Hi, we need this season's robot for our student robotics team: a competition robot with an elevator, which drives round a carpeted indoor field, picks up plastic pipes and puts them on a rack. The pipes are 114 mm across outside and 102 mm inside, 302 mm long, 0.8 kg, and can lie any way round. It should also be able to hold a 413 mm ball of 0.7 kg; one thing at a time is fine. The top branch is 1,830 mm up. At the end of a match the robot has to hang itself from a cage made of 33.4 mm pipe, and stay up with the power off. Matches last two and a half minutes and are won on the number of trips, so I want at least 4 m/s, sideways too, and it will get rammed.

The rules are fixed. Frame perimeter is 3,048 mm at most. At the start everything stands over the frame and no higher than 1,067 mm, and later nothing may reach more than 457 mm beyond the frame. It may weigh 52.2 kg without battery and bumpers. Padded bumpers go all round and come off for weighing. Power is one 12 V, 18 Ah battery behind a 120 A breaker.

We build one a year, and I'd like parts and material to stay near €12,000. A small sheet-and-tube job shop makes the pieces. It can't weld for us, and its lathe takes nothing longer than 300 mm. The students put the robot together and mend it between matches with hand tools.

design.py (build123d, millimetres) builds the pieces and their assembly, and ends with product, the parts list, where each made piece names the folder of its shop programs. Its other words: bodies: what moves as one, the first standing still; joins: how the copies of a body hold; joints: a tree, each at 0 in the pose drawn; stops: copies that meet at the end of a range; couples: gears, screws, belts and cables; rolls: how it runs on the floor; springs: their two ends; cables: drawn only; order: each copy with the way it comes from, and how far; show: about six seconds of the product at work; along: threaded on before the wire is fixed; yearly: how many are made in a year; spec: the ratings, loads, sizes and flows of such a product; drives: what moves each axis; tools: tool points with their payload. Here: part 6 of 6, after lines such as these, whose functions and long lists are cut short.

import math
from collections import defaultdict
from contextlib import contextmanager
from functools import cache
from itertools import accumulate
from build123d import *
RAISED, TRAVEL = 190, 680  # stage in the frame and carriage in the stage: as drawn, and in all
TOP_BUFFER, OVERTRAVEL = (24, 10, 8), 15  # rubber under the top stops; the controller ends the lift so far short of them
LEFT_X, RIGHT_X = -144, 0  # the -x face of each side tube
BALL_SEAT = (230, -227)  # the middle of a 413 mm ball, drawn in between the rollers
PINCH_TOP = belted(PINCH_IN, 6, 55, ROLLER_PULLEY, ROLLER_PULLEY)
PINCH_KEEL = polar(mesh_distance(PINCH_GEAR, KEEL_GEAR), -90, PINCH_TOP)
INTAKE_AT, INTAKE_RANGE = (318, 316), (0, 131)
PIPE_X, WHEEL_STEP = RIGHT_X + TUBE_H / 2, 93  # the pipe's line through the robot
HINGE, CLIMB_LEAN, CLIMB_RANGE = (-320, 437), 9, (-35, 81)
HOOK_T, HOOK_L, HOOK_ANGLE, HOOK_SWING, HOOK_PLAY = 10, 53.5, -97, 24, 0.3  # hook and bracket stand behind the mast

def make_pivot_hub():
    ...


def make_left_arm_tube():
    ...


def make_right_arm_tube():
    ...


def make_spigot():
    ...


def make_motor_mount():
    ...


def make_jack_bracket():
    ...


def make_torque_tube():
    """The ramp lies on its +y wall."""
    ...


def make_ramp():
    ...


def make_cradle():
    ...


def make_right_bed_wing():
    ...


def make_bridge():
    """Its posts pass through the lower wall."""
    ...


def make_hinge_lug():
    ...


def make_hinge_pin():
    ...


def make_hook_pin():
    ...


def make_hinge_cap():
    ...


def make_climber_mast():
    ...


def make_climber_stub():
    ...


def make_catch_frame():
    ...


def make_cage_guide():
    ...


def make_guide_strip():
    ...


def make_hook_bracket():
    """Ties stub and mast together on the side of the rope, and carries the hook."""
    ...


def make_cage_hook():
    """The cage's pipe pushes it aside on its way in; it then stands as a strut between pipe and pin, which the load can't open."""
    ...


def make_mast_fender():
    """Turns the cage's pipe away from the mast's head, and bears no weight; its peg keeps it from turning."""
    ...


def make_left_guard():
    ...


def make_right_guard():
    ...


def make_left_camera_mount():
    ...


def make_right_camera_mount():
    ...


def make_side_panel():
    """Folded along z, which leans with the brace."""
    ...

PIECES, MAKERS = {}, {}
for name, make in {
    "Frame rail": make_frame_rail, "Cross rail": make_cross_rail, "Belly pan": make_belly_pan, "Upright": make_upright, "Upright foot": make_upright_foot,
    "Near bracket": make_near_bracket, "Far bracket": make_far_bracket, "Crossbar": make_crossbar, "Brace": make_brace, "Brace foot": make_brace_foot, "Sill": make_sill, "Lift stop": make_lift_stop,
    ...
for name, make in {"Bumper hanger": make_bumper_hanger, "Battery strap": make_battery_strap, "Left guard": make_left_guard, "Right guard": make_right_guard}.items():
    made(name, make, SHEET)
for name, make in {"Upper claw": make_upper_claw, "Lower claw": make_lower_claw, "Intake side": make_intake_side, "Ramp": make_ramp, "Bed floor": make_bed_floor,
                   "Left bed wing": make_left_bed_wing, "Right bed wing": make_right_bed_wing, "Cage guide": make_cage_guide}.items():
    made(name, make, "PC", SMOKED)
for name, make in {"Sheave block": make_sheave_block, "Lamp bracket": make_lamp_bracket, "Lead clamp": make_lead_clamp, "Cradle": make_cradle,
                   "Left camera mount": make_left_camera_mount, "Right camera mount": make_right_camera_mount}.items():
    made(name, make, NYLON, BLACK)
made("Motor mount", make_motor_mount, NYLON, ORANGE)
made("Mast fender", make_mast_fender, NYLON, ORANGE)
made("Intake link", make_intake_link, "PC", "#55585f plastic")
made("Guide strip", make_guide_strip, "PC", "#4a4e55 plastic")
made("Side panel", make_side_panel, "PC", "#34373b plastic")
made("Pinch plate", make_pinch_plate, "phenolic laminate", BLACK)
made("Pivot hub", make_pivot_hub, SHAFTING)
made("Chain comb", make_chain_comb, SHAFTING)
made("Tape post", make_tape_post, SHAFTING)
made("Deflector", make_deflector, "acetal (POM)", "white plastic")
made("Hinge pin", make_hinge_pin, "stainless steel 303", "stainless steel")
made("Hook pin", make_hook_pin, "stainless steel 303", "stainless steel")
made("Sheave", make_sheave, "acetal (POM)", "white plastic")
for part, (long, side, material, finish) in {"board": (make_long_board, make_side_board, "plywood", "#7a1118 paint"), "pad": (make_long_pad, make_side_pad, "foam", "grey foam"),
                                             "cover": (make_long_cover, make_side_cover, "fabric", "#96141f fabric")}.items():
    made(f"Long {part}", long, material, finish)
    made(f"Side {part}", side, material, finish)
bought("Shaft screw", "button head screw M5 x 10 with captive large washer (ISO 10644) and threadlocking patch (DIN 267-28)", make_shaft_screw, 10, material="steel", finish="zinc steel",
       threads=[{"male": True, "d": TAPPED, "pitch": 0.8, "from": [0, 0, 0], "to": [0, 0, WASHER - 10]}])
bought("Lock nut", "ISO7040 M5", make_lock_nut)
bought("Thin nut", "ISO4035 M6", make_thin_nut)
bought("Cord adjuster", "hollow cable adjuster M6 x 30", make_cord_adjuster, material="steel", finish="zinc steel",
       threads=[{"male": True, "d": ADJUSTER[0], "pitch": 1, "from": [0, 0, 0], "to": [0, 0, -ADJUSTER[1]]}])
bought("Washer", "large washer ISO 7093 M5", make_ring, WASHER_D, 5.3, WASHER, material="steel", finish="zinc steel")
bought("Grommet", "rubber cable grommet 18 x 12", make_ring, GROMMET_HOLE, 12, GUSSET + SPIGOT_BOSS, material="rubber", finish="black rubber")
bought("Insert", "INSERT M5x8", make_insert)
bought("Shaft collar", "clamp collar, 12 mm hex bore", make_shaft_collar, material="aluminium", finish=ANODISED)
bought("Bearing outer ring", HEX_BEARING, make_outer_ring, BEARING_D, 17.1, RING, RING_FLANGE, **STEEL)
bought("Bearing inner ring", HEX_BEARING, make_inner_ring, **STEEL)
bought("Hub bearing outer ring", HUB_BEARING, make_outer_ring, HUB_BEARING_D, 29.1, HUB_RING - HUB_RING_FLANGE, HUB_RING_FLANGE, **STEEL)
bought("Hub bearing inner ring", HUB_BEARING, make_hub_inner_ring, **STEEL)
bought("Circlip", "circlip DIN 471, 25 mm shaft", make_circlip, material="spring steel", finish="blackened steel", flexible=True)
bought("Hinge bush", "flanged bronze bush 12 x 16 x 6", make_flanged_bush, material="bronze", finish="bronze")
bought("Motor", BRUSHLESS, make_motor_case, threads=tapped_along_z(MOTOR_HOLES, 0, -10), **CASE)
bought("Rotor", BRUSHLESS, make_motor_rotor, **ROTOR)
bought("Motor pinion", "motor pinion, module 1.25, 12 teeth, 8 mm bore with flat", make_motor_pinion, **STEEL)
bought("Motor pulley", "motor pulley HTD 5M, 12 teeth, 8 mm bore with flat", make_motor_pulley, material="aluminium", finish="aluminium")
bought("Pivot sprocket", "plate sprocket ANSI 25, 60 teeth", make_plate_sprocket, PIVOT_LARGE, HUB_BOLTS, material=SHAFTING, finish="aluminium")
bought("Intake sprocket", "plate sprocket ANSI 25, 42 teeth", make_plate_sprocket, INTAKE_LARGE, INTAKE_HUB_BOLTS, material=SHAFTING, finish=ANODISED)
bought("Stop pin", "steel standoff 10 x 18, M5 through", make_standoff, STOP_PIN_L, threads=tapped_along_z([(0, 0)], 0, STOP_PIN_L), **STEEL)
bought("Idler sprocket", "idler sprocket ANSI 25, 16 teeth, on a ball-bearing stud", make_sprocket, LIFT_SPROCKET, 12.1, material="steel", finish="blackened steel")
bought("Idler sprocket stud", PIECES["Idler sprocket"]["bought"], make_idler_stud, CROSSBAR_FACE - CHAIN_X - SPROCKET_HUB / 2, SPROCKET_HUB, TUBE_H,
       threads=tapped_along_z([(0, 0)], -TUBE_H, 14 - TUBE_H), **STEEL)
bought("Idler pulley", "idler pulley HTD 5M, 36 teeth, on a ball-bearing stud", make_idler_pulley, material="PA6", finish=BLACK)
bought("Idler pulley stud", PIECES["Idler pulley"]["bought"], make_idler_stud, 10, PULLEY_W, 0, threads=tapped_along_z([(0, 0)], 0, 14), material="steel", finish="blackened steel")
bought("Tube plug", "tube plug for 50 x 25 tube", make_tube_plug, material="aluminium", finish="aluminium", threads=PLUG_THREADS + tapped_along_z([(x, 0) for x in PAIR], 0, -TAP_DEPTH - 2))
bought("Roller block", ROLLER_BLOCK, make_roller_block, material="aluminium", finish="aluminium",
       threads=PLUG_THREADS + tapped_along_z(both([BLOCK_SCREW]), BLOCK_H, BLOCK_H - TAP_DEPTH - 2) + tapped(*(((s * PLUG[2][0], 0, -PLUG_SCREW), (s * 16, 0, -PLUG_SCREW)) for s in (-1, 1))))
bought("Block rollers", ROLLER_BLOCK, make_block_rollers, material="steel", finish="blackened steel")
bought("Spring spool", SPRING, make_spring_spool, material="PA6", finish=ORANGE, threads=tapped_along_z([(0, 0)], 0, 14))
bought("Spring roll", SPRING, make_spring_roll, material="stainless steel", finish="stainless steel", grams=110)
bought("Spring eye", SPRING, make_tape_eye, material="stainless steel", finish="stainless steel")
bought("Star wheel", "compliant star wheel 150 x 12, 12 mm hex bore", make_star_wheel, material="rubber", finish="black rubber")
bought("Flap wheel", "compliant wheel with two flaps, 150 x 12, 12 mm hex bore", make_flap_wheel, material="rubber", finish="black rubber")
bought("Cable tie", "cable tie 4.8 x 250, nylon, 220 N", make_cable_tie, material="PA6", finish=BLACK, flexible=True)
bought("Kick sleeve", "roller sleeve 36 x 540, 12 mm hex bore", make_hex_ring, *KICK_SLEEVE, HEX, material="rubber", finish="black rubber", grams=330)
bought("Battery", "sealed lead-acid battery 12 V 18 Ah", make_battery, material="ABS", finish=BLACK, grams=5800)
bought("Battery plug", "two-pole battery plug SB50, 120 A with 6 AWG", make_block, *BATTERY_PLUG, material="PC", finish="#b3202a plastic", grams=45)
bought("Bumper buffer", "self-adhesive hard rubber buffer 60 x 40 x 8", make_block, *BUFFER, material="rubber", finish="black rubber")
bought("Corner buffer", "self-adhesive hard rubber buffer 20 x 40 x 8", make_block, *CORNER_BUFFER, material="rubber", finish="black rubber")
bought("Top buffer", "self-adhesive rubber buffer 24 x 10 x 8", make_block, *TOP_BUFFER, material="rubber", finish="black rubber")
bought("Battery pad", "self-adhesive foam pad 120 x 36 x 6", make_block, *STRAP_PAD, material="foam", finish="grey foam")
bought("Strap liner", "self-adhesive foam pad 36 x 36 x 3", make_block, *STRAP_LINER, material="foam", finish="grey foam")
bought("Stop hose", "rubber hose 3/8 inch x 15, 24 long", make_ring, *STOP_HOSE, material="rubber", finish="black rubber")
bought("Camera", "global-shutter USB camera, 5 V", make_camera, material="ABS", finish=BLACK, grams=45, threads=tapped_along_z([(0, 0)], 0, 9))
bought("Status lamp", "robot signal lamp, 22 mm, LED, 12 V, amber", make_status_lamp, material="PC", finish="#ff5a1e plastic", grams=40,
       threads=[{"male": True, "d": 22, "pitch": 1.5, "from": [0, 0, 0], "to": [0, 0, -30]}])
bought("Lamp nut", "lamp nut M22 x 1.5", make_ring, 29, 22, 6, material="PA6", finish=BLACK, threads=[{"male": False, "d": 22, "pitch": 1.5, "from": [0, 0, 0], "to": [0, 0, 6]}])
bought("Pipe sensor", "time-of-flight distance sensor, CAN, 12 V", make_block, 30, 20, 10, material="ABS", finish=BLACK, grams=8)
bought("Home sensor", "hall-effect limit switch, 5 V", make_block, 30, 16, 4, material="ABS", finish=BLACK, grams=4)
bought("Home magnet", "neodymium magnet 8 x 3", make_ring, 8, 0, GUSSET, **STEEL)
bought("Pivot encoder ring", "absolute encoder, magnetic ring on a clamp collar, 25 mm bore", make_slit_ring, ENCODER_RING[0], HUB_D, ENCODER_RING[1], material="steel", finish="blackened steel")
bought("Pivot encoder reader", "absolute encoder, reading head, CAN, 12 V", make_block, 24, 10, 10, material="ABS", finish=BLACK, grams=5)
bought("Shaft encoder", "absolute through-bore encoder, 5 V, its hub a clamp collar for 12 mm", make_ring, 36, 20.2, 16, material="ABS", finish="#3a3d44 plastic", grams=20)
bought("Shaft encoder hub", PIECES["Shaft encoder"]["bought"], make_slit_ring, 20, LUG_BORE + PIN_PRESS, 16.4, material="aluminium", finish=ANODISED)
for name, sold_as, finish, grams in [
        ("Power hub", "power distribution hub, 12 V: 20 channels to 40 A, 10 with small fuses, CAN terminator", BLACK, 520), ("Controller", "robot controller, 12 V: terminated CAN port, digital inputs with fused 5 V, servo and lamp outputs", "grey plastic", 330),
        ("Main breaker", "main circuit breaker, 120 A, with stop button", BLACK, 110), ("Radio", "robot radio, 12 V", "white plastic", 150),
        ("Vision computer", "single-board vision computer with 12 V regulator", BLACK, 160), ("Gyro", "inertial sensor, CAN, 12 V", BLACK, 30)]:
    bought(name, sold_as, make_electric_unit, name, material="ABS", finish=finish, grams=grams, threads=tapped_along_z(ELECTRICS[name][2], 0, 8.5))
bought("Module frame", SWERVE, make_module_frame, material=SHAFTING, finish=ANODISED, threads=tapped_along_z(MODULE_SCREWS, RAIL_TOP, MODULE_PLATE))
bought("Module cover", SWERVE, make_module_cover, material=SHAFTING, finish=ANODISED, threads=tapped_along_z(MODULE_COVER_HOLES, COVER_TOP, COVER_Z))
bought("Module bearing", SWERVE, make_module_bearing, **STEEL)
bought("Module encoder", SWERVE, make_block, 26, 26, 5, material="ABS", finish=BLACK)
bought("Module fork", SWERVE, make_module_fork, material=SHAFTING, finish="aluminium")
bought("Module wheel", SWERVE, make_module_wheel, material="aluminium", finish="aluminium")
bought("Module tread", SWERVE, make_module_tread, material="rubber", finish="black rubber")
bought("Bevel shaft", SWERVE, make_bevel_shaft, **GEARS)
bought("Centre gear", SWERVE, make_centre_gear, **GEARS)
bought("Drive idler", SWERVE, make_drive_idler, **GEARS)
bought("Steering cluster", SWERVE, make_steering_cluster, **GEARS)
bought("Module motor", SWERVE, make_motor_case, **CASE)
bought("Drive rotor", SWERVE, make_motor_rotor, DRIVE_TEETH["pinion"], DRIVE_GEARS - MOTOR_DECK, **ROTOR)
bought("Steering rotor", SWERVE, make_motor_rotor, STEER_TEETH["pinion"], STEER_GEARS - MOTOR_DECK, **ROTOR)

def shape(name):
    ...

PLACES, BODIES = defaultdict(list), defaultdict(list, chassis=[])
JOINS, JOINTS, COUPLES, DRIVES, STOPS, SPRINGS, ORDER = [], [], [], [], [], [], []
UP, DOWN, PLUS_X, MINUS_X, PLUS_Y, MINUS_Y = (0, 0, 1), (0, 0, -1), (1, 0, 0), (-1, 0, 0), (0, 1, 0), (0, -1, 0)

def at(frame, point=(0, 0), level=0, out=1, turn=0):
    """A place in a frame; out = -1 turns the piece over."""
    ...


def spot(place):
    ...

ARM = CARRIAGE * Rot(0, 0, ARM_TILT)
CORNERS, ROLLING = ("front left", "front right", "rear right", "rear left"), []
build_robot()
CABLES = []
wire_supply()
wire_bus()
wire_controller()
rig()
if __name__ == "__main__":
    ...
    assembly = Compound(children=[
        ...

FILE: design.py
        PLACES["Left bed motor belt"][0] * shape("Left bed motor belt"),  # Left bed motor belt-1
        PLACES["Left inner bed belt"][0] * shape("Left inner bed belt"),  # Left inner bed belt-1
        PLACES["Left middle bed belt"][0] * shape("Left middle bed belt"),  # Left middle bed belt-1
        PLACES["Left outer bed belt"][0] * shape("Left outer bed belt"),  # Left outer bed belt-1
        PLACES["Right bed wing"][0] * make_right_bed_wing(),  # Right bed wing-1
        PLACES["Right bed motor belt"][0] * shape("Right bed motor belt"),  # Right bed motor belt-1
        PLACES["Right inner bed belt"][0] * shape("Right inner bed belt"),  # Right inner bed belt-1
        PLACES["Right middle bed belt"][0] * shape("Right middle bed belt"),  # Right middle bed belt-1
        PLACES["Right outer bed belt"][0] * shape("Right outer bed belt"),  # Right outer bed belt-1
        PLACES["Cradle"][0] * make_cradle(),  # Cradle-1
        *[place * shape("Rivet 4 grip 9") for place in PLACES["Rivet 4 grip 9"]],  # Rivet 4 grip 9
        PLACES["Bridge"][0] * make_bridge(),  # Bridge-1
        *[place * shape("Pipe sensor") for place in PLACES["Pipe sensor"]],  # Pipe sensor
        PLACES["Left camera mount"][0] * make_left_camera_mount(),  # Left camera mount-1
        *[place * shape("Camera") for place in PLACES["Camera"]],  # Camera
        PLACES["Left guard"][0] * make_left_guard(),  # Left guard-1
        *[place * shape("Tapping screw 4.2x16") for place in PLACES["Tapping screw 4.2x16"]],  # Tapping screw 4.2x16
        PLACES["Right camera mount"][0] * make_right_camera_mount(),  # Right camera mount-1
        PLACES["Right guard"][0] * make_right_guard(),  # Right guard-1
        *[place * shape("Truss shoe") for place in PLACES["Truss shoe"]],  # Truss shoe
        *[place * shape("Intake truss") for place in PLACES["Intake truss"]],  # Intake truss
        *[place * shape("Sleeve 9") for place in PLACES["Sleeve 9"]],  # Sleeve 9
        *[place * shape("Truss doubler") for place in PLACES["Truss doubler"]],  # Truss doubler
        *[place * shape("Stop pin") for place in PLACES["Stop pin"]],  # Stop pin
        *[place * shape("Rivet 5 grip 15") for place in PLACES["Rivet 5 grip 15"]],  # Rivet 5 grip 15
        PLACES["Right arm tube"][0] * make_right_arm_tube(),  # Right arm tube-1
        *[place * shape("Spigot plate") for place in PLACES["Spigot plate"]],  # Spigot plate
        *[place * shape("Grommet") for place in PLACES["Grommet"]],  # Grommet
        PLACES["Spigot"][0] * make_spigot(),  # Spigot-1
        PLACES["Pivot sprocket"][0] * shape("Pivot sprocket"),  # Pivot sprocket-1
        PLACES["Pivot hub"][0] * make_pivot_hub(),  # Pivot hub-1
        *[place * shape("Screw M5x110") for place in PLACES["Screw M5x110"]],  # Screw M5x110
        *[place * shape("Arm rung") for place in PLACES["Arm rung"]],  # Arm rung
        PLACES["Left arm tube"][0] * make_left_arm_tube(),  # Left arm tube-1
        *[place * shape("Corner gusset") for place in PLACES["Corner gusset"]],  # Corner gusset
        *[place * shape("Rivet 4 grip 4") for place in PLACES["Rivet 4 grip 4"]],  # Rivet 4 grip 4
        *[place * shape("Tee gusset") for place in PLACES["Tee gusset"]],  # Tee gusset
        *[place * shape("Upper claw") for place in PLACES["Upper claw"]],  # Upper claw
        PLACES["Upper roller belt"][0] * shape("Upper roller belt"),  # Upper roller belt-1
        *[place * shape("Standoff 20") for place in PLACES["Standoff 20"]],  # Standoff 20
        PLACES["Motor mount"][0] * make_motor_mount(),  # Motor mount-1
        *[place * shape("Lower claw") for place in PLACES["Lower claw"]],  # Lower claw
        PLACES["Lower roller belt"][0] * shape("Lower roller belt"),  # Lower roller belt-1
        *[place * shape("Screw M5x45") for place in PLACES["Screw M5x45"]],  # Screw M5x45
        PLACES["Idler pulley"][0] * shape("Idler pulley"),  # Idler pulley-1
        PLACES["Idler pulley stud"][0] * shape("Idler pulley stud"),  # Idler pulley stud-1
        *[place * shape("Sleeve 44") for place in PLACES["Sleeve 44"]],  # Sleeve 44
        PLACES["Jack bracket"][0] * make_jack_bracket(),  # Jack bracket-1
        *[place * shape("Pinch plate") for place in PLACES["Pinch plate"]],  # Pinch plate
        *[place * shape("Pulley 15T") for place in PLACES["Pulley 15T"]],  # Pulley 15T
        PLACES["Hex spacer 4.5"][0] * shape("Hex spacer 4.5"),  # Hex spacer 4.5-1
        *[place * shape("Hex spacer 39.5") for place in PLACES["Hex spacer 39.5"]],  # Hex spacer 39.5
        PLACES["Pulley 54T"][0] * shape("Pulley 54T"),  # Pulley 54T-1
        PLACES["Hex shaft 239"][0] * shape("Hex shaft 239"),  # Hex shaft 239-1
        *[place * shape("Gear 24T") for place in PLACES["Gear 24T"]],  # Gear 24T
        PLACES["Hex shaft 33"][0] * shape("Hex shaft 33"),  # Hex shaft 33-1
        PLACES["Hex spacer 11"][0] * shape("Hex spacer 11"),  # Hex spacer 11-1
        PLACES["Hex shaft 46"][0] * shape("Hex shaft 46"),  # Hex shaft 46-1
        PLACES["Hex spacer 8"][0] * shape("Hex spacer 8"),  # Hex spacer 8-1
        PLACES["Hex shaft 83"][0] * shape("Hex shaft 83"),  # Hex shaft 83-1
        *[place * shape("Hex spacer 13") for place in PLACES["Hex spacer 13"]],  # Hex spacer 13
        PLACES["Hex shaft 52.5"][0] * shape("Hex shaft 52.5"),  # Hex shaft 52.5-1
        PLACES["Hex spacer 9"][0] * shape("Hex spacer 9"),  # Hex spacer 9-1
        PLACES["Hex shaft 47"][0] * shape("Hex shaft 47"),  # Hex shaft 47-1
        PLACES["Gear 42T"][0] * shape("Gear 42T"),  # Gear 42T-1
        PLACES["Hex shaft 58"][0] * shape("Hex shaft 58"),  # Hex shaft 58-1
        *[place * shape("Wheel 51x12") for place in PLACES["Wheel 51x12"]],  # Wheel 51x12
        *[place * shape("Gear 30T") for place in PLACES["Gear 30T"]],  # Gear 30T
        PLACES["Hex spacer 12"][0] * shape("Hex spacer 12"),  # Hex spacer 12-1
        PLACES["Hex shaft 54"][0] * shape("Hex shaft 54"),  # Hex shaft 54-1
        *[place * shape("Wheel 36x10") for place in PLACES["Wheel 36x10"]],  # Wheel 36x10
        PLACES["Gripper motor belt"][0] * shape("Gripper motor belt"),  # Gripper motor belt-1
        PLACES["Elbow belt"][0] * shape("Elbow belt"),  # Elbow belt-1
        PLACES["Knee belt"][0] * shape("Knee belt"),  # Knee belt-1
        PLACES["Pinch belt"][0] * shape("Pinch belt"),  # Pinch belt-1
        PLACES["Pinch roller belt"][0] * shape("Pinch roller belt"),  # Pinch roller belt-1
        PLACES["Circlip"][0] * shape("Circlip"),  # Circlip-1
        PLACES["Pivot encoder ring"][0] * shape("Pivot encoder ring"),  # Pivot encoder ring-1
        PLACES["Pivot chain"][0] * shape("Pivot chain"),  # Pivot chain-1
        *[place * shape("Long board") for place in PLACES["Long board"]],  # Long board
        *[place * shape("Side board") for place in PLACES["Side board"]],  # Side board
        *[place * shape("Tapping screw 4.2x38") for place in PLACES["Tapping screw 4.2x38"]],  # Tapping screw 4.2x38
        *[place * shape("Long pad") for place in PLACES["Long pad"]],  # Long pad
        *[place * shape("Side pad") for place in PLACES["Side pad"]],  # Side pad
        *[place * shape("Long cover") for place in PLACES["Long cover"]],  # Long cover
        *[place * shape("Side cover") for place in PLACES["Side cover"]],  # Side cover
        *[place * shape("Bumper buffer") for place in PLACES["Bumper buffer"]],  # Bumper buffer
        *[place * shape("Bumper hanger") for place in PLACES["Bumper hanger"]],  # Bumper hanger
        *[place * shape("Screw M5x65") for place in PLACES["Screw M5x65"]],  # Screw M5x65
        PLACES["Torque tube"][0] * make_torque_tube(),  # Torque tube-1
        PLACES["Ramp"][0] * make_ramp(),  # Ramp-1
        *[place * shape("Intake side") for place in PLACES["Intake side"]],  # Intake side
        *[place * shape("Intake hub") for place in PLACES["Intake hub"]],  # Intake hub
        *[place * shape("Rivet 5 grip 9") for place in PLACES["Rivet 5 grip 9"]],  # Rivet 5 grip 9
        *[place * shape("Hex spacer 6.4") for place in PLACES["Hex spacer 6.4"]],  # Hex spacer 6.4
        *[place * shape("Sleeve 6.6") for place in PLACES["Sleeve 6.6"]],  # Sleeve 6.6
        PLACES["Intake sprocket"][0] * shape("Intake sprocket"),  # Intake sprocket-1
        *[place * shape("Stop disc") for place in PLACES["Stop disc"]],  # Stop disc
        *[place * shape("Deflector") for place in PLACES["Deflector"]],  # Deflector
        *[place * shape("Rivet 4 grip 10") for place in PLACES["Rivet 4 grip 10"]],  # Rivet 4 grip 10
        *[place * shape("Intake link") for place in PLACES["Intake link"]],  # Intake link
        *[place * shape("Link bush") for place in PLACES["Link bush"]],  # Link bush
        *[place * shape("Bearing flange") for place in PLACES["Bearing flange"]],  # Bearing flange
        *[place * shape("Rivet 4 grip 8") for place in PLACES["Rivet 4 grip 8"]],  # Rivet 4 grip 8
        *[place * shape("Sleeve 9.4") for place in PLACES["Sleeve 9.4"]],  # Sleeve 9.4
        PLACES["Hex shaft 648.6"][0] * shape("Hex shaft 648.6"),  # Hex shaft 648.6-1
        *[place * shape("Link spring") for place in PLACES["Link spring"]],  # Link spring
        *[place * shape("Standoff 36") for place in PLACES["Standoff 36"]],  # Standoff 36
        PLACES["Hex spacer 3"][0] * shape("Hex spacer 3"),  # Hex spacer 3-1
        *[place * shape("Wheel 101.6x38") for place in PLACES["Wheel 101.6x38"]],  # Wheel 101.6x38
        PLACES["Hex shaft 667"][0] * shape("Hex shaft 667"),  # Hex shaft 667-1
        PLACES["Pulley 36T"][0] * shape("Pulley 36T"),  # Pulley 36T-1
        *[place * shape("Hex spacer 10.6") for place in PLACES["Hex spacer 10.6"]],  # Hex spacer 10.6
        PLACES["Hex spacer 18.6"][0] * shape("Hex spacer 18.6"),  # Hex spacer 18.6-1
        *[place * shape("Star wheel") for place in PLACES["Star wheel"]],  # Star wheel
        PLACES["Hex shaft 683.2"][0] * shape("Hex shaft 683.2"),  # Hex shaft 683.2-1
        PLACES["Hex shaft 681.9"][0] * shape("Hex shaft 681.9"),  # Hex shaft 681.9-1
        PLACES["Hex spacer 3.3"][0] * shape("Hex spacer 3.3"),  # Hex spacer 3.3-1
        *[place * shape("Hex shaft 651") for place in PLACES["Hex shaft 651"]],  # Hex shaft 651
        PLACES["Kick sleeve"][0] * shape("Kick sleeve"),  # Kick sleeve-1
        PLACES["Intake motor belt"][0] * shape("Intake motor belt"),  # Intake motor belt-1
        PLACES["Star roller belt"][0] * shape("Star roller belt"),  # Star roller belt-1
        PLACES["Front roller belt"][0] * shape("Front roller belt"),  # Front roller belt-1
        PLACES["Kick roller belt"][0] * shape("Kick roller belt"),  # Kick roller belt-1
        *[place * shape("Wheel 76x38") for place in PLACES["Wheel 76x38"]],  # Wheel 76x38
        *[place * shape("Flap wheel") for place in PLACES["Flap wheel"]],  # Flap wheel
        PLACES["Hex shaft 719"][0] * shape("Hex shaft 719"),  # Hex shaft 719-1
        PLACES["Pivot roller belt"][0] * shape("Pivot roller belt"),  # Pivot roller belt-1
        PLACES["Intake chain"][0] * shape("Intake chain"),  # Intake chain-1
        PLACES["Cable tie"][0] * shape("Cable tie"),  # Cable tie-1
        *[place * shape("Hinge cheek") for place in PLACES["Hinge cheek"]],  # Hinge cheek
        *[place * shape("Hinge bush") for place in PLACES["Hinge bush"]],  # Hinge bush
        PLACES["Sheave bush 25"][0] * shape("Sheave bush 25"),  # Sheave bush 25-1
        *[place * shape("Sheave spacer") for place in PLACES["Sheave spacer"]],  # Sheave spacer
        *[place * shape("Sleeve 25") for place in PLACES["Sleeve 25"]],  # Sleeve 25
        PLACES["Climber mast"][0] * make_climber_mast(),  # Climber mast-1
        PLACES["Hinge lug"][0] * make_hinge_lug(),  # Hinge lug-1
        PLACES["Climber stub"][0] * make_climber_stub(),  # Climber stub-1
        PLACES["Catch frame"][0] * make_catch_frame(),  # Catch frame-1
        PLACES["Cage guide"][0] * make_cage_guide(),  # Cage guide-1
        PLACES["Guide strip"][0] * make_guide_strip(),  # Guide strip-1
        PLACES["Mast fender"][0] * make_mast_fender(),  # Mast fender-1
        PLACES["Screw M5x55"][0] * shape("Screw M5x55"),  # Screw M5x55-1
        PLACES["Hook bracket"][0] * make_hook_bracket(),  # Hook bracket-1
        PLACES["Hook pin"][0] * make_hook_pin(),  # Hook pin-1
        PLACES["Cage hook"][0] * make_cage_hook(),  # Cage hook-1
        PLACES["Sleeve 10.6"][0] * shape("Sleeve 10.6"),  # Sleeve 10.6-1
        PLACES["Sleeve 15"][0] * shape("Sleeve 15"),  # Sleeve 15-1
        PLACES["Hook spring"][0] * shape("Hook spring"),  # Hook spring-1
        PLACES["Hinge pin"][0] * make_hinge_pin(),  # Hinge pin-1
        PLACES["Hinge cap"][0] * make_hinge_cap(),  # Hinge cap-1
        PLACES["Shaft encoder"][0] * shape("Shaft encoder"),  # Shaft encoder-1
        PLACES["Shaft encoder hub"][0] * shape("Shaft encoder hub"),  # Shaft encoder hub-1
        PLACES["Hook and loop 100x48"][0] * shape("Hook and loop 100x48"),  # Hook and loop 100x48-1
        *[place * shape("Hook and loop 56x18") for place in PLACES["Hook and loop 56x18"]],  # Hook and loop 56x18
        *[place * shape("Hook and loop 60x22") for place in PLACES["Hook and loop 60x22"]],  # Hook and loop 60x22
        PLACES["Side panel"][0] * make_side_panel(),  # Side panel-1

        *[place * shape("Battery plug") for place in PLACES["Battery plug"]],  # Battery plug
    ])

PIPE_AT = spot(at(ARM, (PINCH_TOP[0], (PINCH_TOP[1] + PINCH_KEEL[1]) / 2), PIPE_X))
BALL_AT = spot(at(ARM, BALL_SEAT, LEFT_X))
product = {
    "name": "Competition robot with elevator",
    "yearly": 1,
    "pieces": PIECES,
    "bodies": BODIES,
    "joins": JOINS,
    "joints": JOINTS,
    "stops": STOPS,
    "springs": SPRINGS,
    "couples": COUPLES,
    "drives": DRIVES,
    "tools": [{"on": "Pinch plate-1", "at": PIPE_AT, "payload_kg": 0.8}, {"on": "Lower claw-1", "at": BALL_AT, "payload_kg": 0.7}],
    "cables": CABLES,
    "order": ORDER,
    "rolls": {"along": PLUS_Y, "wheels": ROLLING},
    "show": [
        {"move": {"roll": 400, "feed roller": -720, "left bed roller 1": -540, "right bed roller 1": 720, "jackshaft": 720}, "seconds": 1, "steady": True},
        {"move": {"roll": 0, "lift": 160, "intake": 100}, "seconds": 1},
        {"move": {"lift": TRAVEL - RAISED - OVERTRAVEL, "arm": -155, "intake": INTAKE_RANGE[1]}, "seconds": 1.2},
        {"move": {"jackshaft": -720}, "seconds": 0.6, "steady": True},
        {"move": {"lift": 20 - RAISED, "arm": -180, "intake": 0, "climber": 80, **{f"steer {corner}": 90 for corner in CORNERS}}, "seconds": 1.4},
        {"move": {"cage hook": -HOOK_SWING}, "seconds": 0.2},
        {"move": {"cage hook": 0}, "seconds": 0.1},
        {"move": {"climber": CLIMB_RANGE[0]}, "seconds": 1},
    ],
    "spec": {"grams": 62500, "volts": 12},  # estimate: 50.5 kg bare, with 6 kg each for battery and bumpers
}
